We want a round robot that vacuums and mops, finding its way with a spinning lidar on top, for our online store. Buyers are flat owners with pets, hard floors and some carpet. We plan 300,000 a year. It goes out as a parcel, so it has to survive an 80 cm drop in its carton. Most returns in this trade are for tangled hair and worn parts, so the customer must be able to clean or change brushes, filter and cloth without tools, from parts we post.

It has to get under furniture with 105 mm of room, be no more than 390 mm across (bristles aside), weigh 4 kg at most and turn on the spot. It should cross 20 mm door sills, hold 330 ml of dust and 200 ml of water, and give at least 2,000 Pa at the fan. It runs at 40 W from the 14.4 V, 2,600 mAh pack we already have certified (135 x 38 x 20 mm), for 50 minutes or more. It must also charge on our existing dock: 20 V, 1 A, two sprung contacts 66 mm apart, 43 mm in from the robot's front edge. It needs to pass household appliance safety (IEC 60335) and be a class 1 laser product.

Factory cost should stay under 85 dollars, packed. We're set up like any small-appliance firm: our own toolroom, moulding and assembly lines, and outside suppliers for sheet metal, castings, turned and headed parts, rubber, extrusions, springs, textiles, circuit boards, motors and sensors. Use whichever of them you need.

**Design reasoning**

**What the flat and the parcel ask**

The hard cases are a 20 mm sill, a full water tank, hair in the roller and a carton dropped on its lid. At 3.6 kg the robot weighs 35 N, or 38 N with 240 ml of water.

Below, distances run ahead of or behind the wheel axle, and heights start at the floor.

**Where lidar, dust and water go**

| Choice | Taken | Alternative | Why it loses |
|---|---|---|---|
| Body | Round, 350 across, wheels on its diameter | Square front, 390 wide | Corners sweep 276 mm from the middle: it needs a 551 mm circle to turn |
| Lidar | 62 ahead of centre | On the centre | The 84 mm bin opening would end 129 behind centre. The blower starts at 90, or 110 in a 390 body |
| Dust bin | Lifts out of the top | Drawer at the back | A bin as deep as this one, 78 mm, would start 97 behind the axle: about 100 mm of dirty duct from the roller's mouth, where hair lodges |
| Mop | Sprung plate | Two driven pads | Two more gearmotors against the cost aim |

From the front come caster, battery, roller, bin and blower, with the tank wrapped round the blower. The lidar looks out at 83.2, which is 2.2 above the raised rim. The turret's roof brings the height to 93.6.

**Standing on three wheels**

The tank's water has its middle about 136 behind the axle: 0.24 kg x 136 = 33 kg mm, taking load off the front caster. The battery bay already meets the caster's well, so the pack can't move forward. A steel bar of 126 x 15 x 15 (0.22 kg), 121.5 ahead, gives back 27 kg mm. I estimate that the centre of mass then stays 8 ahead of the axle with a full tank and no mop.

**Getting over the sill**

A 36 degree ramp leads to the caster's roller. The roller guard's nose, three skids and the mop's nose rise at 30 degrees. Each 70 mm wheel hangs on an arm that drops 28 mm. Its spring, about 13 N, acts 38.3 above the pivot, with the axle 66 behind it: 13 x 38.3 / 66 = 7.5 N on the tyre with the arm up, and less as it drops and the spring shortens.

| Axis | Needs | Has |
|---|---|---|
| Wheel | With the centre of mass 15 ahead and the caster's roller 129 ahead, each carries 35.3 x 114 / 129 / 2 = 15.6 N. At a 20 mm edge the lever is 31.6 mm: 0.49 N m dry, 0.57 with a full tank | 0.63 N m peak at 0.8 A, brushed motor, 63:1 |
| Roller | Allowance of 2.4 N at the bristle tips: 0.05 N m | 0.05 rated, 0.15 peak, 7.5:1, 1,100 rpm |
| Side brush | 0.4 N at 68 mm: 0.03 N m | 0.03 rated, 0.08 peak, bought gearmotor |
| Lidar | Drag of bearing and belt, to be measured | 0.004 N m rated, 7:1 belt |

The wheel's two bronze bushes have their middles 14.1 apart. At a sill the tyre's 18 N, 8 inboard of the inner one, puts 18 x 22.1 / 14.1 = 28 N on it, and the last gear at most 17 more: 45 N, or 1.1 MPa on 5 x 8 mm.

**Dust: roller, bin and blower**

The roller unit swings on two trunnions and rests on its own brush. Its 9 degrees at 42 mm give 6.6 mm of float for carpet. A soft rubber bellows joins it to the bin well. Air passes through the bin and the filter in its rear door to a bought 25 W blower rated at 2,300 Pa. A rubber flap shuts the bin's mouth when the air stops.

The bin holds about 446 ml, less 70 for the filter's tray.

**Water**

The tank's plan of 77 cm² by 33.8 mm gives 260 ml, less sockets, baffles and a sloped edge: about 240. A small pump feeds a gutter on the mop plate, which forks twice into four equal ways. Two springs press the cloth down with about 3 N. Magnets hold the plate, so it pulls off by hand.

**Lidar and bumper**

A slip ring would wear, so the rotor gets its power through two coils and sends its data by light. A fixed guard on three posts takes knocks that would otherwise reach the rotor. The front post spans roughly 9 degrees as seen from the axis.

The bumper moves 4 mm back in diamond slots. Two switches turned 45 degrees outward tell front, left and right hits.

**Pieces, materials and processes**

At 300,000 a year moulds pay for nearly everything plastic, which asks for draft, even walls and few slides.

| Pieces | Material | Process |
|---|---|---|
| Top shell, side walls, lid, trim, bumper, turret guard | PC-ABS, tough for the parcel | Injection moulding; one side wall serves both sides |
| Chassis, bottom cover | ABS V0, flame-rated round the pack | Injection moulding |
| Wheel arms, their covers and housings, hubs, roller guard and end plugs, lidar base, rotor and hood, duct, bin door and handle, tank and its cover, mop plate, bumper arc | ABS | Injection moulding |
| Roller hood, end, gearcase and its cover | PA6-GF30, for motor heat | Injection moulding, hood welded |
| Gears | Acetal against PA6 in every mesh | Injection moulding |
| Bin and its cover; button, hinge arms, mop cups, infrared window | PC | Injection moulding |
| Tyres, side brushes, roller blades | TPU | Moulded over their cores or bristles |
| Bellows, trim sockets; guard lip, bin flap | EPDM | Pressed; extruded and cut |
| Roller core | ABS | Extruded tube, cut |
| Wheel axles, caster stem | C10C steel | Cold headed, nickel plated |
| Counterweight | Mild steel | Sawn bar, drilled, zinc plated |
| Charging plates | Brass | Stamped, nickel plated |
| Bumper springs; coil springs | Stainless 301; 304 | Stamped; coiled |
| Mop cloth | Microfibre | Die cut |
| Caster fork, hinge plates, roller cap, lidar pulley; caster roller | Acetal; PA6 | Injection moulding |
| Tank plug and coupling | Silicone | Pressed |
| Gaskets, filter foam, battery pads | Foam | Die cut |
| Four circuit boards | FR4 | Etched and soldered |

Bought: motors, blower, pump, ranging head, computer module, sensors, switches, speaker, magnets, coils, heat sink, bearings, bushes, pins, screws, bristles, filter, belt, hoses, valves and pack.

**Power and wiring**

With every motor at its limit the pack gives 6.7 A, through an 8 A fuse. Charging at 0.8 A and 16.8 V takes 13.4 W of the dock's 20, before losses. The main board lies across the front, with sockets along its edges. Leads to blower, pump and speaker run between bin well and wheel housings; those of the rear cliff sensors pass outside the housings. Battery, roller motor, lidar, bumper and main switch have loops of slack, so each is plugged in before it is fitted. Two short 4 x 6 hoses serve the pump.

**Building and servicing**

1. Build the wheel drives, roller unit, lidar, bumper, bin and tank aside.
2. Fit sensors, caster, bellows and counterweight to the chassis, then wheel drives, duct and pump.
3. Add boards and lidar, and close the top shell with eight screws from below.
4. Fit turret guard, bin, lid, button, trim and bumper.
5. Plug in roller unit and battery from below, and close the bottom cover with six screws.
6. Add roller, guard, side brushes and tank.

The customer unlatches the roller guard, pulls off the side brushes and lifts out the bin. The battery lies behind the bottom cover's six screws.

**Check against the brief**

The tests for stairs and heat hold up the release, and the tyre's mould waits for the sill test.

| Target | Verdict |
|---|---|
| 105 high, 390 across | Met: 93.6, and 350, or 362 where a side brush's stalk stands out |
| 4 kg | 3.6 expected, to be weighed |
| Turns on the spot | Met: the drive wheels lie on its diameter |
| 330 ml dust, 200 ml water | Met: about 375 and 240 |
| 2,000 Pa | Met by the blower's rating, 2,300 |
| 14.4 V, 40 W, 50 minutes | To be tested: 37.4 Wh / 40 W = 56 minutes |
| Existing pack and dock | Sizes met: the bay is 136 x 40 x 22, plates are 66 apart and 43 in from the front. Not shown: that the pack may give 6.7 A; if its data sheet allows less, the main board must slow roller and blower while the wheel motors draw their full 0.8 A, which a sill needs |
| 20 mm sills | To be tested, full and dry: a full tank needs 0.57 N m, with 0.63 there, and a square edge enters the tyres' gaps by 2.0 |
| 80 cm drop | To be tested, with the tank packed so that its detents carry nothing |
| Changes without tools | Met: the roller's guard is latched, side brushes snap on, the filter is pressed into the bin's door and the cloth holds by hook-and-loop tape |
| IEC 60335, class 1 laser | To be tested; the ranging head is bought as class 1 |
| 85 dollars | Not costed. Brushed wheel motors, the passive mop and shared side walls serve it |

Weak spots:

- **Sills:** at 20 mm friction alone would have to reach 31.6 / 15 = 2.1, so the tyres' blocks must hook over the edge. They run straight across, as staggered rows or a rib between them would leave a straight edge no gap to enter. The gaps are 5.2 wide and 2.2 deep, and a square edge enters them by 5.2 x 15 x 31.6 / 35² = 2.0. A rounded one may still slip: the tyres must be tried on a 20 mm sill with the tank full and empty, and the gaps made both wider and deeper if they slip, as their width lets an edge in by 2.0 and their depth by no more than 2.2. The wheel motors' current limit is 0.8 A. At 0.7 A they would give 0.55 N m, just short of the 0.57 for a full tank; 0.8 A gives 0.55 x 0.8 / 0.7 = 0.63, for a seventh more load on the gears and (0.8 / 0.7)² = 1.3 times the heat in a stalled wheel motor, which is switched off like the roller's.
- **Stairs:** the front cliff sensors look down only 21 ahead of the caster's roller, and the wheels have no brake but their motors. As soon as a sensor sees an edge, the main board drives the motors against their motion until they stand, and the top speed is 0.2 m/s. I allow a grip of 0.2 on a wet floor, which slows the robot at 1.7 m/s², as the caster carries part of its weight. It then stops in 0.2² / (2 x 1.7) = 12 mm, and 4 more for a delay of 0.02 s: 16 in all, where 0.3 m/s would take 32. Tests at a stair, with a full tank and on a hard floor still wet from the mop, must show a stop well within those 21 mm, or the speed comes down further; slower driving makes each clean longer.
- **Heat:** I estimate 140 C, of 150 allowed, in the roller's driver when the roller is held at its current limit. The main board reads that current, and switches the roller off when it has stayed at the limit for 2 s. In that time the held motor, of 14.4 V / 3 A = 4.8 ohm, takes 1.8² x 4.8 x 2 = 31 J, which warms a winding of about 10 g of copper by 8 K. Tests must show that the delay is short enough for driver and motor but not so short that thick carpet stops the roller.

design.py (build123d, millimetres) builds the pieces and their assembly, and ends with product, the parts list, where each made piece names the folder of its shop programs. Part 1 of 4:

FILE: design.py
"""Round vacuuming and mopping robot with a lidar turret. It drives toward -y; +x is its left side."""
import itertools
import math

from build123d import *


# Moulding
WALL, BODY_WALL = 2, 2.8  # of the small pieces, and of chassis and shells
DRAFT, SHUT_OFF = 0.6, 4  # of the piece's faces, and of those on which the mould's halves meet
SCREW, PILOT, CLEAR, BOSS = 2.9, 2.3, 3.2, 6  # thread-forming screws of the body
SMALL, SMALL_PILOT, SMALL_CLEAR, SMALL_BOSS = 2.2, 1.75, 2.5, 5  # those of the modules
GRIP, LAND = 0.06, 2.8  # interference of a press fit in plastic, and the length of it that has no draft
RUN = 0.16  # play of a moulded bore on a steel pin
COVE, BODY_COVE, ROOT = 0.9, 1.2, 0.7  # radii of inside corners: of small pieces, of large ones, and at the root of ribs and bosses
LEAD_IN = 0.4  # chamfer where a shaft or pin is pressed in
PIN_SEAT = 0.99  # bore for a pressed steel pin, as a share of its diameter
SIDES = (1, -1)  # left, right

# Skin
BODY_R, SHELL_R, TOP_R = 175, 174.5, 161
SKIRT_Z, SEAM_Z, DECK_Z, TOP_Z, RIM_Z, TURRET_Z = 24, 72, 75, 78, 81, 93.6
RIM_LAND = (168.8, 170.6)
SEAM_Y, SEAM_GAP = -68, 0.6  # between lid and front trim
BUMPER_END, SHELL_START = -3, 2.5
BAND_Z, BAND_END, BAND_T, BAND_CORNER = (35, 66), -15, 2.1, 4
VENT_Z, VENT_PITCH, VENT_ROWS, VENT_H, VENT_L = 37.5, 4, 5, 2, 119
SIDE_MID, SIDE_HALF = 23.5, 66.4  # bearing and half length of a side wall
TURRET, TURRET_W, WELL_W, TURRET_BORE = (0, -62), 77, 90, 67
SLOT_Z, POST_W = (80, 86.4), 5
BUTTON, BUTTON_W = (-62, -91), 20
BUTTON_TRAVEL = 1  # of a switch with 1.3, held 0.3 in by the trim
BUTTON_STEM, PLUNGER_D, PLUNGER_H = 6.6, 3.5, 7
SCOOP, SCOOP_SIZE, SCOOP_R, SCOOP_Z = (0, 160.4), (46, 22), 170.9, (68.5, 78.5)  # for a fingertip under the lid: its outer wall, floor and brim

# Top shell and lid hinges
DECK_FRONT_R, SUNK_Z, APRON_Y, APRON_Z = 157.6, 71.2, -88, 56
GUARD_SCREWS = [(x, y) for x in (-38, 38) for y in (-38, 38)]
SOCKETS = [(118, -86, 90), (-118, -86, 90), (45, -128, 0), (-45, -128, 0)]
TAB, SOCKET, SOCKET_LIP = (12, 2.2), (17, 7), 0.9
HINGE_X, HINGE_Y, HINGE_W, HINGE_PIN, LID_OPEN = 90.5, -76.5, 17, 3, 92
HINGE_SCREWS, HINGE_SEAT = [(-12, 5.2), (12, 5.2)], 1.7
NECK_R, NECK_T, STOP_Y, STOP_DROP = 11.2, 4.2, (3.6, 8.4), 3  # the gooseneck, and the bar of the plate that stops it
HINGE_KEY_Y, HINGE_ARM_L = -55, 30
ROCKER, ROCKER_Z, RESET = (-94, 8), 70.2, (-62, -30)
TOWERS = [(s * x, y) for s in SIDES for x, y in ((70, -127), (160, 14), (127, 105), (94, 38))]
TOWER_Z, PILOT_TOWERS, PILOT_SLOT = 60, TOWERS[3::4], 1.4  # a round cup on the first centres the shell; that on the second is so much longer, and only keeps it from turning
TOWER_CLEAR = 3.6  # ISO 273 coarse
SIDE_BACKS = (-11.5, 0, 10.5)  # ribs behind the upper edge of a side wall, in degrees from its middle
TANK_RIB = (49.6, 51.6, 107, 152, 54)  # guides the tank, and holds it down on its detents
DECK_RIBS = [(108, 109.6, 49, 98, 68), (130, 131.6, 49, 85, 68), (88, 145, 48.4, 50, 68), TANK_RIB, (78, 79.6, 107, 130, 68), (50.6, 98, 114, 115.6, 64)]

# Chassis
FLOOR_Z, FLOOR_TOP, FLANGE_Z, FLANGE_TOP = 12, 14.8, 24.7, 27.5
FLOOR_R, BOWL_R, FRONT_R, REAR_R = 145, 154, 167, 171.4
BAY_X, BAY_Y, BAY_Z = 68, (-114, -74), 34  # battery bay
PACK = (135, 38, 20)
CHAMBER_X, CHAMBER_Y, CHAMBER_Z, MOTOR_HOOD_Z = 95, -72, 49.5, 59
BATTERY_PLUG, ROLLER_LEAD = (0, -106), (40, -50)
HATCH, HATCH_SIZE = (0, -99), (32, 26)  # two fingers reach the battery's plug through it
SLANT = 45.2  # y + z along the sloping front of the bin well
WELL_X, WELL_Y, WELL_Z = 81.2, (-6.4, 79), 69.5
TALL_WALL = 3.4  # at the foot of the bin well and the tank bay
TANK_X, TANK_Y, NOSE_R, NOSE_Y = 118.5, 104.5, 42, 116  # the tank wraps the nose that holds the fan
COVER_SCREWS = [(s * x, y) for s in SIDES for x, y in ((34, -119.4), (25, -67), (92, -78.5))]
COVER_Z, COVER_SEAT = 9.2, 10.6
CLIFFS = [(52, -150.5, 19), (153.8, -40, 90), (146, 66, 294)]  # place and bearing, left side
CLIFF_LUG, CLIFF_Z = 13, 33
RAMP = 30  # slope of what meets a door sill
SKIDS, SKID_Y, SKID_Z = [(-70, 2), (0, 5), (70, 2)], (30, 44.5), 5  # place and width: they lead a sill under the mop
WEIGHT, WEIGHT_Y, WEIGHT_SCREW = (126, 15, 15), -121.5, 55  # a steel bar that trims the robot against its full tank
CONTACT, CONTACT_W, CONTACT_L, CONTACT_T = (33, -131.8), 12, 10, 0.4
CONTACT_GRIP, CONTACT_TAB = CONTACT_L + 0.7, 2.6
SIDE_FOOT, SIDE_FOOT_Z = (163, 31.7), 34.5  # in the side wall's own frame
SPEAKER, SPEAKER_D = (106, 70), 28
PUMP, PUMP_LUG, PUMP_Z = (-100, 62), 16, 30
FLOOR_RIBS = [(126, 128, 41, 96, 27), (83, 122, 90, 92, 17.5), (83, 89.5, 37, 39, 45), (98.5, 105, 37, 39, 27), (83, 105, 25, 27, 27), (68, 100, -88.5, -86.5, 24)]
BACKING_RIBS = [(68.6, 71.2, -144.7, -131, 43.5), (58, 60.4, -7.5, -5.3, 68)]  # behind a bumper spring, and before the bin's front
NOZZLE, COUPLING, COUPLING_D, SPIGOT_BORE = (-52, 95.5), (PUMP[0], 22), 8, 2
COUPLING_FLANGE = (11, 1.4)
PUMP_H, PUMP_OUTLET_Z, PORT_L, HOSE, NIPPLE, HOSE_BEND = 36, 44, 15, (4, 6), 4.6, 12

# Bumper
BUMPER_TRAVEL, SKEW, BUMPER_IN_R, LUG_Z, LUG_BOSS = 4, 2, 171.4, 27.8, 5.4
BUMPER_LUGS = [(s * x, y) for s in SIDES for x, y in ((33.7, -158.5), (90.6, -134.3), (160.2, -13))]
STRIP_Z, STRIP_T = 44, 1.2
LEAF_SCREW, LEAF_Z, LEAF_T, LEAF_R, LEAF_W, LEAF_ANGLE, LEAF_L = (73, -138), 46.9, 0.4, 2.4, 6, 18.7, 40
LEAF_FOOT, LEAF_ROOT = (4, 4.1), 7  # half width and reach of the foot; where the wing begins
BUMP_SWITCH, BUMP_TURN = (86, -123.2), 45  # turned outward, it feels a hit from the front or from its own side
SWITCH_PITCH, SWITCH_H, SWITCH_HOLE = 6.5, 5.8, 2.3
LEVER_PIVOT, LEVER_SWING = (-5.2, -4.7), 16
WALL_SENSOR = (12, 14, 6, 7)  # reach from its screw, length, depth and height

# Drive wheels: y, z and x of the left module
TRACK, WHEEL_D, TYRE_W, HUB_D, BLOCKS = 234, 70, 18, 58, 18
AXLE, PIVOT, WHEEL_MOTOR = (0, WHEEL_D / 2), (-66, 29), (-54, 46)
ARM_DROP = 25
WHEEL_STAGES = [(0.6, 12, 54), (0.7, 12, 42), (0.8, 12, 48)]  # module, pinion, wheel: 63 to 1
SHIFT, BACKLASH = 0.3, 0.12  # in modules
ARM_X, ARM_RIM, MOTOR_FACE, SLEEVE_X = 127, 143.5, 136.5, 108
GEAR_X = [139.5, 135.5, 129.7]  # inner face of each stage
FIRST_W, FIRST_HUB = 3, 8  # the first wheel's width, and its hub, whose gate lies outside the cover's thrust boss
WHEEL_SHAFT = 5.7  # as far as it stands out of the motor
ARM_SCREWS = [(-37, 56), (-19, 16.8), (25, 35)]
AXLE_D, AXLE_X, AXLE_SQUARE, PIVOT_D, GEAR_PIN = 4.96, (110, 142), 3.5, 4, 2
AXLE_COLLAR = (7, 129.15, 130.2)  # diameter and faces: it runs on the inner bush, and the gear is pressed against it
HOUSING_X, HOUSING_Y, HOUSING_Z = (106.5, 147), (-73.5, 39.5), 63.5  # inside, and the top of its roof
PIVOT_CAP = (3.6, 4.2)  # behind and above the pivot
HOUSING_SCREWS = [(112, 46), (136, 46), (116, -80)]
HORN_Y, SPRING_Z, SPRING_D, SPRING_WIRE, SPRING_Y, PEG = (-72, -68), 67.3, 6.5, 0.8, (-63.3, 12.7), 2.8
SPRING_X = ARM_RIM - PEG / 2
SPRING_SLOT, SPRING_SLOT_END, SPRING_DIP = (SPRING_X - 4, SPRING_X + 4), -6, 1.3  # in the housing's roof, which falls by the dip toward the slot's end
DROP_SWITCH, DROP_Z, CABLE_FORK = (124, -44.6), HOUSING_Z + 0.8, (110.5, -70)

# Caster
CASTER, CASTER_WELL, CASTER_TRAIL, CASTER_D, CASTER_W = (0, -135), 37, 6, 20, 16
FORK_R, FORK_RIM, FORK_SOLE, CASTER_PIN, CASTER_PIN_L = 17.6, 31, 3.7, 3, 28
PROW_ANGLE, PROW_FOOT, PROW_Y, PROW_RIBS = 36, -1, -160.8, (-9, 0, 9)  # one ramp runs from the bumper over chassis and fork down to the roller
STEM_D, STEM_Z, STEM_BOSS = 4, (23, 48.5), (33, 46)

# Side brushes
BRUSH, BRUSH_R, BRUSH_POSE = (110, -98), 68, (-30, 40)
BRUSH_MOTOR, BRUSH_LUGS, BRUSH_LUG_Z = 21, [(-10, 16.5), (-10, -16.5), (17, 0)], 34.8
BRUSH_SQUARE, BRUSH_GROOVE, TUFT_ROOT, STALK_END = 5, (11.7, 13.4), 35, 40

# Roller unit: y, z and x
ROLLER, ROLLER_X, CORE_D, TWIST, ROLLER_POSE = (-22, 20), (-80, 70.5), 20, 50, 41
BRISTLE_R, BLADE_R = 20.6, 20.3  # both reach below the floor
TRUNNION, TRUNNION_D, TRUNNION_X, FLOAT = (-64, 22), 6, 99, (-2, 7)
ROLLER_MOTOR, ROLLER_SHAFT = (-54, 40.5), 11
ROLLER_MOTOR_L, TAIL_SOCKET = 37.8, (10, 5)  # the socket on its tail: off the axis, and high
ROLLER_STAGES = [(0.7, 13, 52), (0.7, 16, 30)]  # 7.5 to 1
HOOD_X, HOOD_Z, HOOD_R, HOOD_REAR, HOOD_SLANT = (-88, 77.5), 5.5, 23, 6, 30.5
CASE_RIM, ROLLER_GEAR_X, DRIVE_SQUARE = 90, [85.5, 80.5], 6.5
CASE_SCREWS = [(-56, 21.5), (-47.5, 53.5), (-8.5, 14)]
MOUTH_X, MOUTH_Y, MOUTH_L = 38, -3.2, 12  # suction mouth in the hood, seen from above
COLLAR_T, COLLAR_H = 1.2, 2.4  # round the mouth, for the cuff of the bellows
CUFF_ROOM, CUFF_ROOM_H = (MOUTH_X + 5, -17.5), 1.5  # half width, front and height of the dome in the chassis into which that cuff rises
GUARD_NOSE, GUARD_NOSE_X, FOOT_Y = (-60.7, -49.3), (-86, 75.5), (-55, -51.5)
LATCH_X, LATCH_L, LATCH_W, LATCH_WINDOW = (-60, 52), 12, 13, (-2, 0.25)  # the window under each hook, outward from the hood's edge
GUARD_Y, GUARD_UNDER, CATCH_Z = (ROLLER[0] - HOOD_R - 3, HOOD_REAR + 3), HOOD_Z - 2.2, HOOD_Z + LATCH_L
PLUG_D, CAP_W, CAP_X = 26, 14, (-90, -82.5)

# Lidar, about the turret's axis
LIDAR_Z, LIDAR_POSTS, LIDAR_MOTOR = 60.5, [(x, y) for x in (-25, 25) for y in (-29, 29)], (-52, 6)
BEARING_Z, ROTOR_Z, ROTOR_R, BELT_Z, BELT_D, BELT_R = 63.5, 73.5, 31, 67, 1.5, (28, 4)
EYE_Z, LENS_Y, LASER_Y, HEAD_SCREWS, HEAD_Z = 83.2, 14, -16, [(-10, -12), (-10, 12)], 78
LIDAR_POSE, COIL, COIL_R = -87, (39, 46, 4), 21.2  # the leads of both coils leave at this radius
TEETH, TOOTH_R, TOOTH_Z = 15, (26.1, 27.3), 62.4  # they tell the rotor's angle; a wider gap marks its zero
BARRIER, BARRIER_SIZE = (sum(TOOTH_R) / 2, 0), (5.5, 2.6, 4.8)
LIDAR_BOARD, LIDAR_BOARD_Z, LIDAR_BOARD_SCREWS = (-18, 30.4, -15, 10), 59.2, [(-5.8, 0), (5.8, 0)]  # it hangs parts down, so that its own y runs forward
RIBBON = (15, -4)  # mouth of the ribbon's socket on that board
PULLEY_Z, SPIN_SHAFT = (-2.4, 1.8), 7.5

# Bin, fan and tank
BIN_X, BIN_Y, BIN_Z, BIN_GAP, BIN_WALL, BIN_LIFT = 80.4, (-5.6, 72), 66.4, 2, 2.2, 70
BIN_BACK, DECK_GAP_Y = 64, 77  # half width of the back, to which the corners funnel the dust; rear edge of the opening in the deck
DOOR_X, DOOR_Z, DOOR_DEPTH, DOOR_T = 60, (18.5, 58.5), 17, 1.8
DOOR_PIN, DOOR_KNUCKLE, DOOR_OPEN, PIN_L = (-71, 71.2), (18.1, 66.1), 105, 10
TONGUE_X, TONGUE_Y, TONGUE_T, TONGUE_LIFT = (73, 79), (63.5, 76.4), 1.4, 8  # the door's latch, on the cover; it passes the round corner of the deck's opening
HANDLE, HANDLE_X, HANDLE_L, HANDLE_PIN = (34, 71.7), 48, 32, 2
MAGNET, MAGNET_D, MAGNET_H = (25, 3.6), 8, 3  # in the bin cover, for the magnetic switch on the radio board
DUCT_X, DUCT_Y, DUCT_Z, PLENUM_Z, DUCT_SCREWS, DUCT_LUG_Z = 64, (77, 90), 67.5, 36, [(-71, 89), (71, 89)], 22.5
FAN, FAN_D, FAN_Z, FAN_SCREWS, FAN_LUG_Z = (0, 122.5), 64, 38, [(-35, 116), (35, 116)], 44
FAN_INLET, DUCT_FOOT = 34, FLOOR_TOP + 0.9  # the duct's foot is chamfered up to here, clear of the chassis' fillets
TANK_Z, TANK_WALL, TANK_TAPER, FILLER, TANK_NUBS = 51, 2.4, 10, (72, 128), [(-58.5, 124), (58.5, 124)]
TANK_GRIP = [(36, 166, 8), (53, 171, 6)]  # circles round which a finger's recess is drawn
MOP_R, MOP_X, MOP_Y, MOP_Z, MOP_NOSE = 164, 135, 65.7, 4, (46, 59.7, 1.2)  # the nose: y of its tip, y and z of its heel
CLOTH_RIM, CLOTH_TUCK = 2, 2  # the cloth stands out round the plate; ahead of MOP_Y it turns up at the ramp's angle, and runs on so far
MOP_POSTS, MOP_FLOAT = [(-80, 119), (80, 119)], (-1.5, 3.5)
CUP_D, CUP_Z, CUP_FLOOR = 11.6, (13, 28), 17.5  # the cups that hold the mop in the tank
MOP_SPRING_D, MOP_SPRING_WIRE = 7, 0.5
GUTTER_STEP, GUTTER_FORKS = 10, (70, 35)  # the gutter forks twice, so that four equal ways lead to the cloth

# Boards
BOARD_Z, BOARD_T = 55, 1.6
BOARD_SCREWS = [(-50, -108), (50, -108), (60, -83), (-56, -20)]
BOARD_X, BOARD_Y, MOTOR_CUTOUT = (80, -30), (-134, -78, -14), 27  # side and inner edge; front, rear and the arm's end
PLUGS = {  # mouth and bearing of each socket at the edge of the main board
    "dock": (0, BOARD_Y[0], 270), "strip": (22, BOARD_Y[0], 270), "left sensors": (46, BOARD_Y[0], 270), "right sensors": (-46, BOARD_Y[0], 270),
    "left brush": (BOARD_X[0], -108, 0), "left wheel": (BOARD_X[0], -91.5, 0), "right brush": (-BOARD_X[0], -108, 180), "right wheel": (-BOARD_X[0], -91.5, 180),
    "pump": (-BOARD_X[0], -42, 180), "switch": (-BOARD_X[0], -33.5, 180), "fan": (-BOARD_X[0], -22.5, 180),
    "lidar": (RIBBON[0], BOARD_Y[1], 90), "roller": (40, BOARD_Y[1], 90), "speaker": (50.5, BOARD_Y[1], 90),
}
PLUG_H = 2.3  # middle of a socket above its board
PLUG_Z = BOARD_Z + BOARD_T + PLUG_H
SPIN_PLUG, SPIN_NOTCH = (-70, -73.5), (-61.7, -65.7)  # upright socket for the lidar's motor, and the notch through which its leads come up
RADIO, RADIO_SIZE, RADIO_SCREWS = (4, -28), (50, 35), [(-20.5, -7), (21, 6)]
COMPUTER, COMPUTER_SIZE = (1, -1), (30, 3)  # on the radio board: its side and height
SHIELD, ANTENNA_Y = (27, 22), 8.5  # on the computer: the shield ends where the antenna begins
SINK, SINK_BASE, SINK_FIN, SINK_FINS, SINK_LIP = (30, 10, 8), 1.5, 1.2, 10, 1  # on the strip of the shield that the lidar leaves free
RADIO_PLUGS, UPRIGHT_H = [(-46, -22), (-17, -20.5)], 4.2  # upright sockets on main and radio board
STRIP_X, STRIP_Y = 45, -151
STRIP_PLUGS = {"main": (12, STRIP_Y, 90), "L": (STRIP_X, -156, 0), "R": (-STRIP_X, -156, 180)}


# Outlines and features that the pieces share


def one(faces):
    return Sketch() + list(faces)


def polar(r, angle, at=(0, 0)):
    return at[0] + r * math.cos(math.radians(angle)), at[1] + r * math.sin(math.radians(angle))


def moved(points, by, turn=0):
    c, s = polar(1, turn)
    return [(by[0] + x * c - y * s, by[1] + x * s + y * c) for x, y in points]


def both(*points):
    """The points of the left side and their twins on the right."""
    return [(s * x, y) for s in SIDES for x, y in points]


def facing_up(wire):
    face = Face(wire)
    return face if face.normal_at().Z > 0 else Face(face.wrapped.Reversed())


def disc(d, *places):
    return one(Pos(x, y) * Face(Wire.make_circle(d / 2)) for x, y in places or [(0, 0)])


def outline(*corners):
    """A polygon; a third number rounds that corner."""
    face = facing_up(Wire.make_polygon([c[:2] for c in corners]))
    for x, y, *radius in corners:
        if radius and radius[0]:
            face = face.fillet_2d(radius[0], [face.vertices().sort_by_distance((x, y, 0))[0]])
    return one([face])


def rect(x0, x1, y0, y1, r=0):
    return outline((x0, y0, r), (x1, y0, r), (x1, y1, r), (x0, y1, r))


def tile(w, h, *places, r=0):
    return one(Pos(x, y) * Rot(0, 0, sum(turn)) * rect(-w / 2, w / 2, -h / 2, h / 2, r) for x, y, *turn in places or [(0, 0)])


def hull(*circles):
    """The outline of a band round circles (x, y, r), given anticlockwise."""
    turns = []
    for a, b in zip(circles, circles[1:] + circles[:1]):
        turns.append(math.degrees(math.atan2(b[1] - a[1], b[0] - a[0]) - math.acos((a[2] - b[2]) / math.dist(a[:2], b[:2]))))
    edges = []
    for k, (a, b) in enumerate(zip(circles, circles[1:] + circles[:1])):
        span = (turns[k] - turns[k - 1]) % 360
        edges.append(Edge.make_three_point_arc(*(polar(a[2], turns[k] - span * f, a) for f in (1, 0.5, 0))))
        edges.append(Edge.make_line(polar(a[2], turns[k], a), polar(b[2], turns[k], b)))
    return one([facing_up(Wire(edges))])


def oblong(length, width, *places):
    half = (length - width) / 2
    return one(Pos(x, y) * Rot(0, 0, sum(turn)) * hull((-half, 0, width / 2), (half, 0, width / 2)) for x, y, *turn in places or [(0, 0)])


def rounded(sketch, r):
    """The sketch with all its sharp corners rounded."""
    sharp = lambda face: [a.end_point() for a, b in itertools.permutations(face.edges(), 2) if (a @ 1 - b @ 0).length < 0.001 and (a % 1).get_angle(b % 0) > 20]
    return one(face.fillet_2d(r, [face.vertices().sort_by_distance(corner)[0] for corner in sharp(face)]) for face in sketch.faces())


def squircle(width, at=(0, 0)):
    """A rounded square of eight arcs: the shape of turret, well and button."""
    half = width / 2
    corner, centre = 0.68 * half, 0.276 * half
    side = ((half - centre) ** 2 + centre**2 - corner**2) / (2 * (half - centre - corner))
    x, y = polar(side, math.degrees(math.atan2(centre, centre - half + side)), (half - side, 0))
    arcs = [[(x, -y), (half, 0), (x, y)], [(x, y), polar(corner, 45, (centre, centre)), (y, x)]]
    return one([facing_up(Wire([Edge.make_three_point_arc(*moved(arc, at, turn)) for turn in range(0, 360, 90) for arc in arcs]))])


def gear(module, teeth, shift):
    """Involute teeth of 20 degrees, the first on +x."""
    pressure = math.radians(20)
    pitch = module * teeth / 2
    base, root, tip = pitch * math.cos(pressure), pitch - module * (1.25 - shift), pitch + module * (0.92 + shift)
    involute = lambda a: math.tan(a) - a
    half = lambda r: math.degrees((math.pi / 2 + 2 * shift * math.tan(pressure) - BACKLASH) / teeth + involute(pressure) - involute(math.acos(min(base / r, 1))))
    radii, edges = (root, (root + 2 * tip) / 3 if root > base else (base + tip) / 2, tip), []
    for k in range(teeth):
        a = 360 * k / teeth
        foot = max(root, base)
        up, down = ([polar(r, a + way * half(r)) for r in (foot, *radii[1:])] for way in (-1, 1))
        edges += [Edge.make_three_point_arc(*up), Edge.make_line(up[2], down[2]), Edge.make_three_point_arc(*down[::-1])]
        gap = [polar(root, a + half(root)), polar(root, a + 360 / teeth - half(root))]
        if root < base:
            gap = [down[0], *gap, polar(base, a + 360 / teeth - half(base))]
        edges += [Edge.make_line(p, q) for p, q in zip(gap, gap[1:])]
    return one([facing_up(Wire(edges))])


def prism(sketch, z0, z1, draft=DRAFT):
    """The sketch lies at z0, and the solid narrows by the draft toward z1."""
    solids, way = [], math.copysign(1, z1 - z0)
    for face in sketch.faces():
        solid = Solid.extrude(Pos(0, 0, z0) * face, (0, 0, z1 - z0))
        flanks = [f for f in solid.faces() if abs(f.normal_at().Z) < 0.5]
        solids.append(solid.draft(flanks, Plane((0, 0, z0), z_dir=(0, 0, way)), draft) if draft else solid)
    return Part() + solids


def pad(sketch, z0, z1, draft=DRAFT):
    add(prism(sketch, z0, z1, draft))


def pocket(sketch, z0, z1, draft=DRAFT):
    add(prism(sketch, z0, z1, draft), mode=Mode.SUBTRACT)


def bore(d, places, z0, z1):
    pocket(disc(d, *places), z0, z1, 0)


def lead_in(d, places, mouth, way):
    """The chamfer of a bore that runs from its mouth toward +z or -z."""
    pocket(disc(d + 2 * LEAD_IN, *places), mouth, mouth + way * (LEAD_IN + 0.1), 45)


def shaft_seat(d, mouth, shoulder, end):
    """A bore that grips a motor's shaft, with a shoulder for its tip and a vent."""
    bore(d - GRIP, [(0, 0)], mouth, shoulder)
    bore(d / 2, [(0, 0)], shoulder, end)
    lead_in(d - GRIP, [(0, 0)], mouth, 1)


def seat(sketch, mouth, bottom):
    """A pocket that grips on a straight land at its bottom; the draft above it is the lead-in."""
    land = bottom + math.copysign(LAND, mouth - bottom)
    pocket(sketch, land, bottom, 0)
    pocket(sketch, land, mouth, -DRAFT)


def pilots(places, z0, z1, small=False):
    pocket(disc(SMALL_PILOT if small else PILOT, *places), z0, z1)


def bosses(places, z0, z1, small=False, floor=0.5, under=None):
    """Screw bosses that stand on z0 and end at z1. The hole ends floor short of z0; tall ones are also cored up from the face at under."""
    d = SMALL_BOSS if small else BOSS
    pad(disc(d + 0.02 * abs(z1 - z0), *places), z0, z1)
    pilots(places, z1, z0 + floor * math.copysign(1, z1 - z0) if under is None else z1 - 3.3 * (SMALL if small else SCREW), small)
    if under is not None:
        pocket(disc(d - 2, *places), under, z1 - 3.3 * (SMALL if small else SCREW) - 1.2)


def inside_corners(part):
    """The edges at which two faces meet in a notch."""
    normals, notches = {}, ShapeList()
    for face in part.faces():
        for edge in face.edges():
            normal = face.normal_at(edge @ 0.5)
            if normals.setdefault(edge, normal).cross(normal).dot(edge % 0.5) > 0.5:
                notches.append(edge)
    return notches


def at_height(edges, *heights):
    return edges.filter_by(lambda edge: any(all(abs((edge @ k).Z - z) < 0.01 for k in (0, 0.5, 1)) for z in heights))


def turned(*corners, at=(0, 0), start=0, arc=360):
    """A profile (r, z) revolved about the upright through at."""
    return Pos(*at) * Rot(0, 0, start) * Solid.revolve((Plane.XZ * outline(*corners)).face(), arc, Axis.Z)


def along_x(sketch, x0, x1):
    """A side view (y, z) drawn out from x0 to x1."""
    return Plane.YZ * prism(sketch, x0, x1, 0)


def along_y(sketch, y0, y1, draft=0):
    """A front view (x, z) drawn out from y0 to y1."""
    return Plane.XZ * prism(sketch, -y0, -y1, draft)


def behind(y):
    return rect(-200, 200, y, 200)


def ahead(y):
    return rect(-200, 200, -200, y)


def twins(shape):
    """A feature of the left side with its mirror image."""
    return [shape, shape.mirror(Plane.YZ)]


def meeting(a, ra, b, rb):
    """The point ra from a and rb from b, on the right of the way from a to b."""
    d = math.dist(a, b)
    return polar(ra, bearing(a, b) - math.degrees(math.acos((ra**2 + d**2 - rb**2) / (2 * ra * d))), a)


def bearing(a, b):
    return math.degrees(math.atan2(b[1] - a[1], b[0] - a[0]))


def spacing(stage):
    return stage[0] * (stage[1] + stage[2]) / 2


def phases(centres, stages, output=0):
    """The turn of each gear of a train, from the motor to the output, at which all teeth mesh."""
    turns = [output]
    for pinion_at, wheel_at, (_, pinion, wheel) in zip(centres[-2::-1], centres[::-1], stages[::-1]):
        way = bearing(wheel_at, pinion_at)
        turns.insert(0, (way + 180 - (180 - (way - turns[0]) * wheel) / pinion) % 360)
    return turns


# Places that follow from the sizes
GEAR_B = polar(spacing(WHEEL_STAGES[2]), 170, AXLE)
GEAR_A = meeting(WHEEL_MOTOR, spacing(WHEEL_STAGES[0]), GEAR_B, spacing(WHEEL_STAGES[1]))
WHEEL_TRAIN = [WHEEL_MOTOR, GEAR_A, GEAR_B, AXLE]
ROLLER_IDLER = meeting(ROLLER, spacing(ROLLER_STAGES[1]), ROLLER_MOTOR, spacing(ROLLER_STAGES[0]))
ROLLER_TRAIN = [ROLLER_MOTOR, ROLLER_IDLER, ROLLER]
DECK_UNDER, HOUSING_FOOT = DECK_Z - BODY_WALL, PIVOT[1]
SIDE_FEET = both(*moved([SIDE_FOOT, (SIDE_FOOT[0], -SIDE_FOOT[1])], (0, 0), SIDE_MID))
CLIFF_PLACES = [(s * x, y, a if s > 0 else 180 - a) for s in SIDES for x, y, a in CLIFFS]
CLIFF_SCREWS = [polar(CLIFF_LUG, a, (x, y)) for x, y, a in CLIFF_PLACES]
BRUSH_SCREWS = both(*moved(BRUSH_LUGS, BRUSH))
STRIP_SCREWS, WALL_SENSOR_SCREWS = both(BUMPER_LUGS[0]), both(BUMPER_LUGS[1])
(BUMP_PEG, BUMP_SCREW), (DROP_PEG, DROP_SCREW) = (moved([(SWITCH_PITCH / 2, 0), (-SWITCH_PITCH / 2, 0)], at, turn) for at, turn in ((BUMP_SWITCH, BUMP_TURN), (DROP_SWITCH, 0)))
PUMP_SCREW = (PUMP[0] - PUMP_LUG, PUMP[1])
WEIGHT_Z, WEIGHT_SCREWS = BAY_Z + BODY_WALL, [(s * WEIGHT_SCREW, WEIGHT_Y) for s in SIDES]
MOP_TOP, MOP_RIM, MOP_POST_Z = MOP_Z + WALL, FLOOR_Z - MOP_FLOAT[1], CUP_FLOOR - MOP_FLOAT[0]
ARC_TOP = FLANGE_Z - 0.3
ARC_SEAT = ARC_TOP - WALL + 0.6
ROOT2 = math.sqrt(2)
RAMP_RISE = math.tan(math.radians(RAMP))
GUARD_TOP = GUARD_UNDER + (GUARD_NOSE[1] - GUARD_NOSE[0]) * RAMP_RISE + WALL
MOUTH_STEP = (SLANT - BODY_WALL * ROOT2 - HOOD_SLANT) / 2  # from hood to chassis across the bellows, in y and in z


# The skin


def top_plate(sketch):
    """Lid and trim: a plate with a broken upper edge."""
    pad(sketch, TOP_Z - 0.6, DECK_Z, 3)
    pad(sketch, TOP_Z - 0.6, TOP_Z, 15)


def make_lid():
    edge = SEAM_Y + SEAM_GAP / 2
    with BuildPart() as lid:
        top_plate((disc(2 * TOP_R) & behind(edge)) - squircle(WELL_W, TURRET))
        add(along_x(outline((edge - 0.3, DECK_Z), (edge + 1.4, DECK_Z), (edge - 0.3, DECK_Z + 2.8)), -200, 200), mode=Mode.SUBTRACT)  # clears the trim as it swings
        pad(tile(HINGE_W, 1.6, *both((HINGE_X, HINGE_KEY_Y))), DECK_Z, DECK_Z - 0.9)  # keys for the hinge arms
    return lid.part


def make_front_trim():
    with BuildPart() as trim:
        top_plate((disc(2 * TOP_R) & ahead(SEAM_Y - SEAM_GAP / 2)) - squircle(WELL_W, TURRET))
        pocket(squircle(BUTTON_W + 0.7, BUTTON), TOP_Z, DECK_Z, 1)
        pad(oblong(*TAB, *SOCKETS), DECK_Z, DECK_Z - 6)  # tabs for the rubber sockets
    return trim.part


def make_trim_socket():
    with BuildPart() as socket:
        pad(oblong(SOCKET[0] + 0.2, SOCKET[1] + 0.2), 0, BODY_WALL - SOCKET_LIP, 0)
        pad(oblong(SOCKET[0] + 1.4, SOCKET[1] + 1.4), BODY_WALL - SOCKET_LIP, BODY_WALL - 0.1, 30)  # keeps it from being pushed through
        pad(oblong(SOCKET[0] + 3, SOCKET[1] + 3), 0, -1.5, 2)
        pad(oblong(*SOCKET), -1.5, -3.5, 2)
        pocket(oblong(TAB[0] - 0.5, TAB[1] - 0.5), BODY_WALL, -3.5, 0)
    return socket.part


def make_button():
    foot = BOARD_Z + BOARD_T + PLUNGER_H - 2
    with BuildPart() as button:
        pad(squircle(BUTTON_W), DECK_Z, TOP_Z - 0.4, 2)
        pad(squircle(BUTTON_W - 0.12), TOP_Z - 0.4, TOP_Z, 35)
        pad(squircle(BUTTON_W + 3), DECK_Z - 1.2, DECK_Z, 2)  # flange under the trim
        pocket(squircle(BUTTON_W - 3.4), DECK_Z - 1.2, TOP_Z - 1.8, 2)
        pad(disc(BUTTON_STEM), TOP_Z - 1.8, foot)  # stem and light guide
        pocket(disc(3), foot, TOP_Z - 1.8)
        bore(PLUNGER_D + 0.3, [(0, 0)], foot, foot + 2)  # sits over the switch's plunger
    return button.part


def guard_flange(grow=0):
    return squircle(WELL_W + 4 + 2 * grow) + one(hull((0.8 * x, 0.8 * y, 4.5 + grow), (x, y, 4.5 + grow)) for x, y in GUARD_SCREWS)


GUARD_FLOOR = SUNK_Z + 1.8


def make_turret_guard():
    r, floor, (low, high) = TURRET_BORE / 2, GUARD_FLOOR, SLOT_Z
    with BuildPart() as guard:
        pad(guard_flange(), floor, SUNK_Z, 1)
        add(turned((r - 1, floor), (43.5, floor), (37.6, floor + 0.7, 4), (36.8, low - 0.3), (r - 1, low)))  # coved collar
        posts = rect(-POST_W / 2, POST_W / 2, -40, 0) + rect(-40, 40, 15, 15 + POST_W)  # the rear pair
        add(prism(posts & disc(2 * 36.6), low - 1, high + 1, 0))
        pad(squircle(TURRET_W), high, TURRET_Z - 1.8, 4)
        pad(squircle(TURRET_W - 0.8), TURRET_Z - 1.8, TURRET_Z, 28)
        pocket(squircle(TURRET_W - 4.4), TURRET_Z, TURRET_Z - 1.8, 1)  # seat of the cap
        pocket(squircle(TURRET_W - 6.4), TURRET_Z - 1.8, high + 1.8, 1)
        add(turned((0, SUNK_Z), (38, SUNK_Z), (35.2, floor + 1.5), (r + 0.15, low - 2), (r, high + 1.8), (0, high + 1.8)), mode=Mode.SUBTRACT)
        bore(SMALL_CLEAR, GUARD_SCREWS, floor, SUNK_Z)
    return guard.part


def make_turret_cap():
    with BuildPart() as cap:
        pad(squircle(TURRET_W - 4.6), TURRET_Z - 1.8, TURRET_Z, 2)
        pad(squircle(TURRET_W - 6.6) - squircle(TURRET_W - 9.2), TURRET_Z - 1.8, TURRET_Z - 3, 2)  # locating rim
    return cap.part


def rim(inner):
    """The raised rim in section, from the seam over the crest down to the deck."""
    return [(SHELL_R, SEAM_Z), (RIM_LAND[1], RIM_Z, 0.8), (RIM_LAND[0], RIM_Z, 0.8), *inner]


def scoop(grow=0):
    return oblong(SCOOP_SIZE[0] + 2 * grow, SCOOP_SIZE[1] + 2 * grow, SCOOP)


def make_top_shell():
    plan = disc(2 * DECK_FRONT_R) + (disc(2 * 163) & behind(SHELL_START))
    hinges = [(s * HINGE_X, HINGE_Y) for s in SIDES]
    sunk = lambda g: Pos(*TURRET) * rounded(guard_flange(ROOT + g), BODY_COVE) + tile(32.4 + 2 * g, 42.4 + 2 * g, *both((HINGE_X, HINGE_Y + 11.5)), r=4 + g)
    bin_gap = lambda g: rect(-BIN_X - 1 - g, BIN_X + 1 + g, BIN_Y[0] - 1 - g, DECK_GAP_Y + g, 3 + g)
    (floor, brim), reach, button_floor = SCOOP_Z, SCOOP_SIZE[0] / 2, DECK_Z - 1.6 - BUTTON_TRAVEL
    inner, lean = DECK_FRONT_R - BODY_WALL, (SEAM_Z - APRON_Z) * math.tan(math.radians(DRAFT))
    apron = [(inner - 1, DECK_UNDER + 1), (inner - 1, DECK_UNDER), (inner, DECK_UNDER, ROOT), (inner + lean, APRON_Z), (DECK_FRONT_R - lean, APRON_Z), (DECK_FRONT_R, SEAM_Z)]
    with BuildPart() as shell:
        pad(plan, SEAM_Z, DECK_Z)
        add(turned(*rim([(163, DECK_Z), (160, DECK_Z), (160, SEAM_Z)]), start=0, arc=180) & prism(behind(SHELL_START), SEAM_Z, RIM_Z))
        pocket(disc(2 * inner), SEAM_Z, DECK_UNDER, 0)
        room = turned((150, SEAM_Z), (150, DECK_UNDER), (164.3, DECK_UNDER), (169.4, RIM_Z - 3.2, ROOT), (SHELL_R - BODY_WALL, SEAM_Z), start=0, arc=180)
        add(room & prism(behind(SHELL_START + BODY_WALL) - disc(BOSS + 0.6, *TOWERS) - scoop(0.45), SEAM_Z, RIM_Z), mode=Mode.SUBTRACT)
        # all that the lid, the trim and the bumper hide
        rim_corners = inside_corners(shell.part)
        pad(sunk(WALL), DECK_UNDER, SUNK_Z - WALL)
        pad(squircle(BUTTON_W + 8.4, BUTTON), DECK_UNDER, SUNK_Z - 0.7)
        pad(tile(18, 26, ROCKER, r=3), DECK_UNDER, ROCKER_Z - WALL)
        pad(bin_gap(WALL), DECK_UNDER, WELL_Z + 0.5)
        pad(disc(BUTTON_STEM + 3.6, BUTTON), SUNK_Z, 66)
        pad(disc(5.6, RESET), DECK_UNDER, 66)
        for x0, x1, y0, y1, z in DECK_RIBS:
            add(twins(prism(rect(x0, x1, y0, y1), DECK_UNDER, z)))
        bosses([at for at in TOWERS if math.hypot(*at) < inner], DECK_UNDER, TOWER_Z)
        pocket(sunk(0), DECK_Z, SUNK_Z)
        pocket(squircle(BUTTON_W + 4.4, BUTTON), DECK_Z, button_floor)  # 0.7 round the button's flange clears the stub of its gate
        pocket(tile(14, 22, ROCKER, r=1.5), DECK_Z, ROCKER_Z)
        roots = inside_corners(shell.part).filter_by(lambda edge: edge not in rim_corners)
        fillet(at_height(roots, DECK_UNDER, SUNK_Z, ROCKER_Z, button_floor), ROOT)
        add(turned(*apron, start=180, arc=180) & prism(ahead(APRON_Y), DECK_Z, APRON_Z))
        bosses([at for at in TOWERS if math.hypot(*at) > inner], DECK_UNDER, TOWER_Z)
        pad(tile(35, 6, *hinges), SUNK_Z - WALL, SUNK_Z - 4.2, 10)
        add(twins(prism(tile(4.3, 1.8, *[(*polar(169.4, SIDE_MID + a), SIDE_MID + a) for a in SIDE_BACKS]), RIM_Z - 2.5, SEAM_Z - 5)))
        pad(scoop(0.45) & disc(2 * (SCOOP_R + 0.45)), DECK_UNDER, floor - 1.8, 12)
        pocket(scoop() & disc(2 * SCOOP_R), brim, floor, 12)  # the rim dips, and leaves 10 of the scoop open behind the lid
        add(along_y(outline((-reach, brim, 30), (reach, brim, 30), (reach + 16, RIM_Z + 1), (-reach - 16, RIM_Z + 1)), SCOOP[1] - 5, BODY_R), mode=Mode.SUBTRACT)
        pocket(disc(13, *moved([LIDAR_MOTOR], TURRET)), SUNK_Z - WALL, SUNK_Z - 1, 30)  # room over the lidar's pulley
        screws = moved(GUARD_SCREWS, TURRET) + [p for at in hinges for p in moved(HINGE_SCREWS, at)]
        pad(disc(SMALL_BOSS, *screws), SUNK_Z - WALL, SUNK_Z - 5.5)
        pilots(screws, SUNK_Z, SUNK_Z - 5.5, True)
        bore(TURRET_BORE + 1, [TURRET], SUNK_Z, SUNK_Z - WALL)
        bore(BUTTON_STEM + 0.6, [BUTTON], DECK_Z, 66)
        bore(2.4, [RESET], DECK_Z, 66)
        pocket(tile(8.8, 13.6, ROCKER), ROCKER_Z, ROCKER_Z - WALL, 0)
        pocket(oblong(*SOCKET, *SOCKETS), DECK_Z, DECK_UNDER, 0)
        pocket(oblong(SOCKET[0] + 2, SOCKET[1] + 2, *SOCKETS), DECK_Z, DECK_Z - SOCKET_LIP)
        pocket(bin_gap(0), DECK_Z, WELL_Z + 0.5)
        pocket(tile(HINGE_W + 0.7, 39.4, *both((HINGE_X, HINGE_Y + 11.3))), SUNK_Z, SUNK_Z - 4.4, 0)
        for x, y in hinges:
            add(along_x(disc(HINGE_PIN + 0.2, (y, SUNK_Z)), x - 12.3, x + 12.3), mode=Mode.SUBTRACT)
    return shell.part


def make_hinge_arm():
    """A gooseneck about its pin, which lies along z."""
    deck = DECK_Z - SUNK_Z
    low, outer = -STOP_DROP - NECK_T, NECK_R + NECK_T
    shut = lambda sketch: Rot(0, 0, -LID_OPEN) * sketch  # from the open position
    spoke = shut(outline((-1, 0), (-1, low, 2), (outer, low), (outer, -STOP_DROP), (3.1, -STOP_DROP, 0.5), (3.1, 0))) & disc(2 * outer)
    neck = (disc(2 * outer) - disc(2 * NECK_R)) & ahead(deck) & shut(behind(low))
    shape = neck + spoke + disc(6.4) + rect(NECK_R, HINGE_ARM_L, deck - 3.2, deck)
    with BuildPart() as arm:
        for way in SIDES:
            pad(shape, 0, way * HINGE_W / 2)
            pocket(tile(1.7, 2, (HINGE_KEY_Y - HINGE_Y, deck)), 0, way * HINGE_W / 2, -DRAFT)
            pocket(disc(HINGE_PIN * PIN_SEAT), way * LAND / 2, way * HINGE_W / 2, -DRAFT)
        bore(HINGE_PIN * PIN_SEAT, [(0, 0)], -LAND / 2, LAND / 2)
    return arm.part


def make_hinge_plate():
    """It caps the ends of the pin; its bar is the lid's stop, with a screw at each end."""
    gap, top = HINGE_W / 2 + 0.3, DECK_Z - SUNK_Z - 0.4
    with BuildPart() as plate:
        pad(rect(-15.5, 15.5, -4, STOP_Y[1], 1.5) - rect(-gap, gap, -5, STOP_Y[0]), 0, top)
        pad(rect(0.3 - gap, gap - 0.3, *STOP_Y), 0, -STOP_DROP)
        add(along_x(disc(HINGE_PIN + 0.2), -12.3, 12.3), mode=Mode.SUBTRACT)
        bore(SMALL_CLEAR, HINGE_SCREWS, 0, top)
        bore(4.5, HINGE_SCREWS, HINGE_SEAT, top)
    return plate.part


def band_view(grow=0):
    """The dark band from the side; its long edges carry the draft of the slide."""
    lean = 0.5 * BODY_R * math.tan(math.radians(0.55))
    low, high, end = BAND_Z[0] - grow, BAND_Z[1] + grow, BAND_END + grow
    return outline((-BODY_R - 5, low - lean), (end, low + lean, BAND_CORNER + grow), (end, high - lean, BAND_CORNER + grow), (-BODY_R - 5, high + lean))


def bumper_lugs(r, reach):
    """Tongues from a rim at reach inward round each bumper screw."""
    return one(hull((x, y, r), (*polar(reach + 5, bearing((0, 0), (x, y))), r + 1.5)) for x, y in BUMPER_LUGS) & disc(2 * reach)


BUMPER_INSIDE = [(BUMPER_IN_R + 0.5, SEAM_Z), (BUMPER_IN_R, LUG_Z), (BUMPER_IN_R + 0.3, SKIRT_Z)]


def make_bumper():
    wall = [(BODY_R, SKIRT_Z, 1.5), (BODY_R, SEAM_Z, 0.6), *BUMPER_INSIDE]
    with BuildPart() as bumper:
        add(turned(*wall, start=180, arc=180) & prism(ahead(BUMPER_END), SKIRT_Z, SEAM_Z))
        relief = along_y(tile(8, 1.2, (0, band_view().bounding_box().min.Y)), -BODY_R - 1, 5 - BODY_R, DRAFT)  # for the stub of the band's gate
        add(along_x(band_view(0.15), -200, 200) + relief - prism(disc(2 * (BODY_R - BAND_T)), 0, 100, 0), mode=Mode.SUBTRACT)
        # windows behind the band, lugs and bosses
        for x0, x1 in ((-122, -92), (-42, -19), (-14, 14), (19, 42), (92, 122)):
            add(along_y(rect(x0, x1, STRIP_Z - 3, STRIP_Z + 13, 3), -BODY_R - 1, -40, DRAFT), mode=Mode.SUBTRACT)
        pad(bumper_lugs(2.8, BUMPER_IN_R + 1), LUG_Z, LUG_Z + WALL)
        pad(disc(LUG_BOSS, *BUMPER_LUGS), LUG_Z, LUG_Z + 8)
        pad(disc(LUG_BOSS, *STRIP_SCREWS, *WALL_SENSOR_SCREWS), LUG_Z, STRIP_Z)
        pilots(BUMPER_LUGS, LUG_Z, LUG_Z + 8, True)
        pilots(STRIP_SCREWS + WALL_SENSOR_SCREWS, STRIP_Z, LUG_Z + 9.2, True)
    return bumper.part


CROWN_LIP = (DECK_Z - 2.2, DECK_Z - 0.4)  # slides under the trim


def make_bumper_crown():
    under, lip = CROWN_LIP
    section = rim([(165.4, lip), (162, lip), (162, under), (166.7, under)])
    tongue = [(168.4, RIM_Z - 4), (170.1, RIM_Z - 4), (170.4, SEAM_Z - WALL), (171.7, SEAM_Z - WALL), (171.8, SEAM_Z)]
    with BuildPart() as crown:
        add(turned(*section, *tongue, start=180, arc=180) & prism(ahead(BUMPER_END - 0.5), 60, RIM_Z, 0))
    return crown.part


def make_dark_band():
    with BuildPart() as band:
        add(along_x(band_view(), -200, 200) & prism(disc(2 * BODY_R) - disc(2 * (BODY_R - BAND_T)), 0, 100, 0))
    return band.part


def make_side_wall():
    """Its middle lies on +x; the same piece serves both sides."""
    inner = SHELL_R - BODY_WALL
    feet = [SIDE_FOOT, (SIDE_FOOT[0], -SIDE_FOOT[1])]
    rows = [(0, VENT_Z + k * VENT_PITCH) for k in range(VENT_ROWS)]
    with BuildPart() as wall:
        ring = turned((SHELL_R - 0.1, FLANGE_Z, 1.2), (SHELL_R, SEAM_Z - 0.3, 0.5), (inner, SEAM_Z - 0.3), (inner - 0.1, FLANGE_Z), start=-30, arc=60)
        add(ring & prism(rect(0, 200, -SIDE_HALF, SIDE_HALF), 0, 100, 0))
        add(along_x(oblong(VENT_L, VENT_H, *rows), 150, 180), mode=Mode.SUBTRACT)
        # ribs behind the slots and feet
        pad(tile(40, 1.8, *[(160, y) for y in (-42, -15, 15, 42)]) & (disc(2 * inner + 0.8) - disc(2 * inner - 4.4)), VENT_Z - 3, VENT_Z + VENT_ROWS * VENT_PITCH, 0)
        tabs = Plane.YZ * prism(tile(7.4, WALL + 0.16, *[(y, SIDE_FOOT_Z + WALL / 2) for x, y in feet]), SIDE_FOOT[0] + 8, SIDE_FOOT[0] - 3.5)
        add(tabs)
        bore(SMALL_CLEAR, feet, SIDE_FOOT_Z - 1, SIDE_FOOT_Z + WALL + 1)
    return wall.part



def belly(inset=0, reach=REAR_R):
    """All that lies above the chassis' underside, or above a surface so far inside it."""
    slope = inset * 0.5
    bowl = turned((0, FLOOR_Z + inset), (FLOOR_R - slope, FLOOR_Z + inset), (BOWL_R - slope, FLANGE_Z + inset), (reach, FLANGE_Z + inset), (reach, 200), (0, 200), start=90)
    dish = outline((44 - inset, -190), (190, -190), (190, -84 + inset), (76 - inset, -84 + inset, 10 + inset), (76 - inset, -118 + inset, 5 - inset), (44 - inset, -118 + inset, 6 + inset))
    return bowl + prism(nose(9 - inset), FLOOR_Z + inset, 100, 0) - twins(prism(dish, FLOOR_Z - 1, FLANGE_Z + inset, 8))


def nose(grow=0, front=60):
    """The round-ended housing of the fan, in plan."""
    r = NOSE_R + grow
    return rect(-r, r, front, NOSE_Y) + disc(2 * r, (0, NOSE_Y))


def tank_bay(grow=0):
    return rect(-TANK_X - 0.4 - grow, TANK_X + 0.4 + grow, TANK_Y - 0.5 - grow, 200, 3 + grow) - nose(-grow)

def roller_chamber(grow):
    """The vault over the roller unit, with the hood of its motor; grow gives the outside."""
    slant, roof, low = SLANT - (BODY_WALL - grow) * ROOT2, CHAMBER_Z + grow, BAY_Z + grow
    side = outline((-90, 0), (slant, 0), (slant - roof, roof), (-37.2 - 0.4 * grow, roof), (-51.2 - 0.4 * grow, low), (-90, low))
    hood = outline((-90, 0), (0, 0), (0, 38.7 + 1.25 * grow), (-26.7 + 0.3 * grow, MOTOR_HOOD_Z + grow), (-62.2 - 0.4 * grow, MOTOR_HOOD_Z + grow), (-90, 31.2 + 1.4 * grow))
    x, y = CHAMBER_X + grow, CHAMBER_Y - grow
    vault = prism(rect(-x, x, y, 40), FLOOR_Z, 70) & along_x(side, -100, 100)
    return vault + (prism(rect(34 - grow, x, y, -11 + grow), FLOOR_Z, 70) & along_x(hood, 0, 100))


def coved(room):
    """A room that opens downward, with its corners rounded."""
    block = prism(disc(400), FLOOR_Z, TOP_Z, 0)
    walls = (block - room).solid()
    return block - walls.fillet(BODY_COVE, inside_corners(walls))


def wheel_well(grow=0):
    return rect(HOUSING_X[0] - grow, HOUSING_X[1] + grow, HOUSING_Y[0] - grow, HOUSING_Y[1] + grow, 1 + grow)


def pivot_pads():
    return rect(103.2, SLEEVE_X - 0.4, PIVOT[0] - 4.5, PIVOT[0] + 4.5) + rect(146, 150.4, PIVOT[0] - 4.5, PIVOT[0] + 4.5)


def pivot_seat():
    return along_x(disc(PIVOT_D + 0.1, PIVOT), 103.8, 149.2)


def mouth(step, grow=0):
    """The suction mouth in plan, so far back from the hood's."""
    return tile(2 * MOUTH_X + 2 * grow, MOUTH_L + 2 * grow, (0, MOUTH_Y + step), r=4 + grow)


def housing_lugs(r):
    """Lugs from a wheel well's end walls round its three screws."""
    return one(hull((x, y, r), (x, y - math.copysign(4, y), r + 0.6)) for x, y in HOUSING_SCREWS) - wheel_well(1)


def bumper_slot(at):
    """A diamond: the springs centre the bumper in its front corner, and a hit moves it back, or back and to one side."""
    play = 0.25
    corners = [(0, play), (SKEW, BUMPER_TRAVEL / 2 - play), (0, BUMPER_TRAVEL - play), (-SKEW, BUMPER_TRAVEL / 2 - play)]
    return hull(*[(x, y, LUG_BOSS / 2 + play) for x, y in moved(corners, at)])


def prow(lift=0):
    """From the side, about the caster's stem: all that lies above the ramp before its roller, raised by lift."""
    height = lambda y: FORK_SOLE + lift + (PROW_FOOT - y) * math.tan(math.radians(PROW_ANGLE))
    return outline((-30, height(-30)), (30, height(30)), (30, 40), (-30, 40))


def slanted(level, y):
    """A face round the mouth at y, on the slope y + z = level."""
    return Pos(0, y, level - y) * Rot(-45, 0, 0) * tile(2 * MOUTH_X + 4, MOUTH_L * ROOT2 + 4)


def coupling_recess(end=TANK_Y):
    """On the tank's side of the wall, for the coupling's flange."""
    return along_y(disc(COUPLING_FLANGE[0] + 0.4, COUPLING), TANK_Y - 0.3 - COUPLING_FLANGE[1], end)
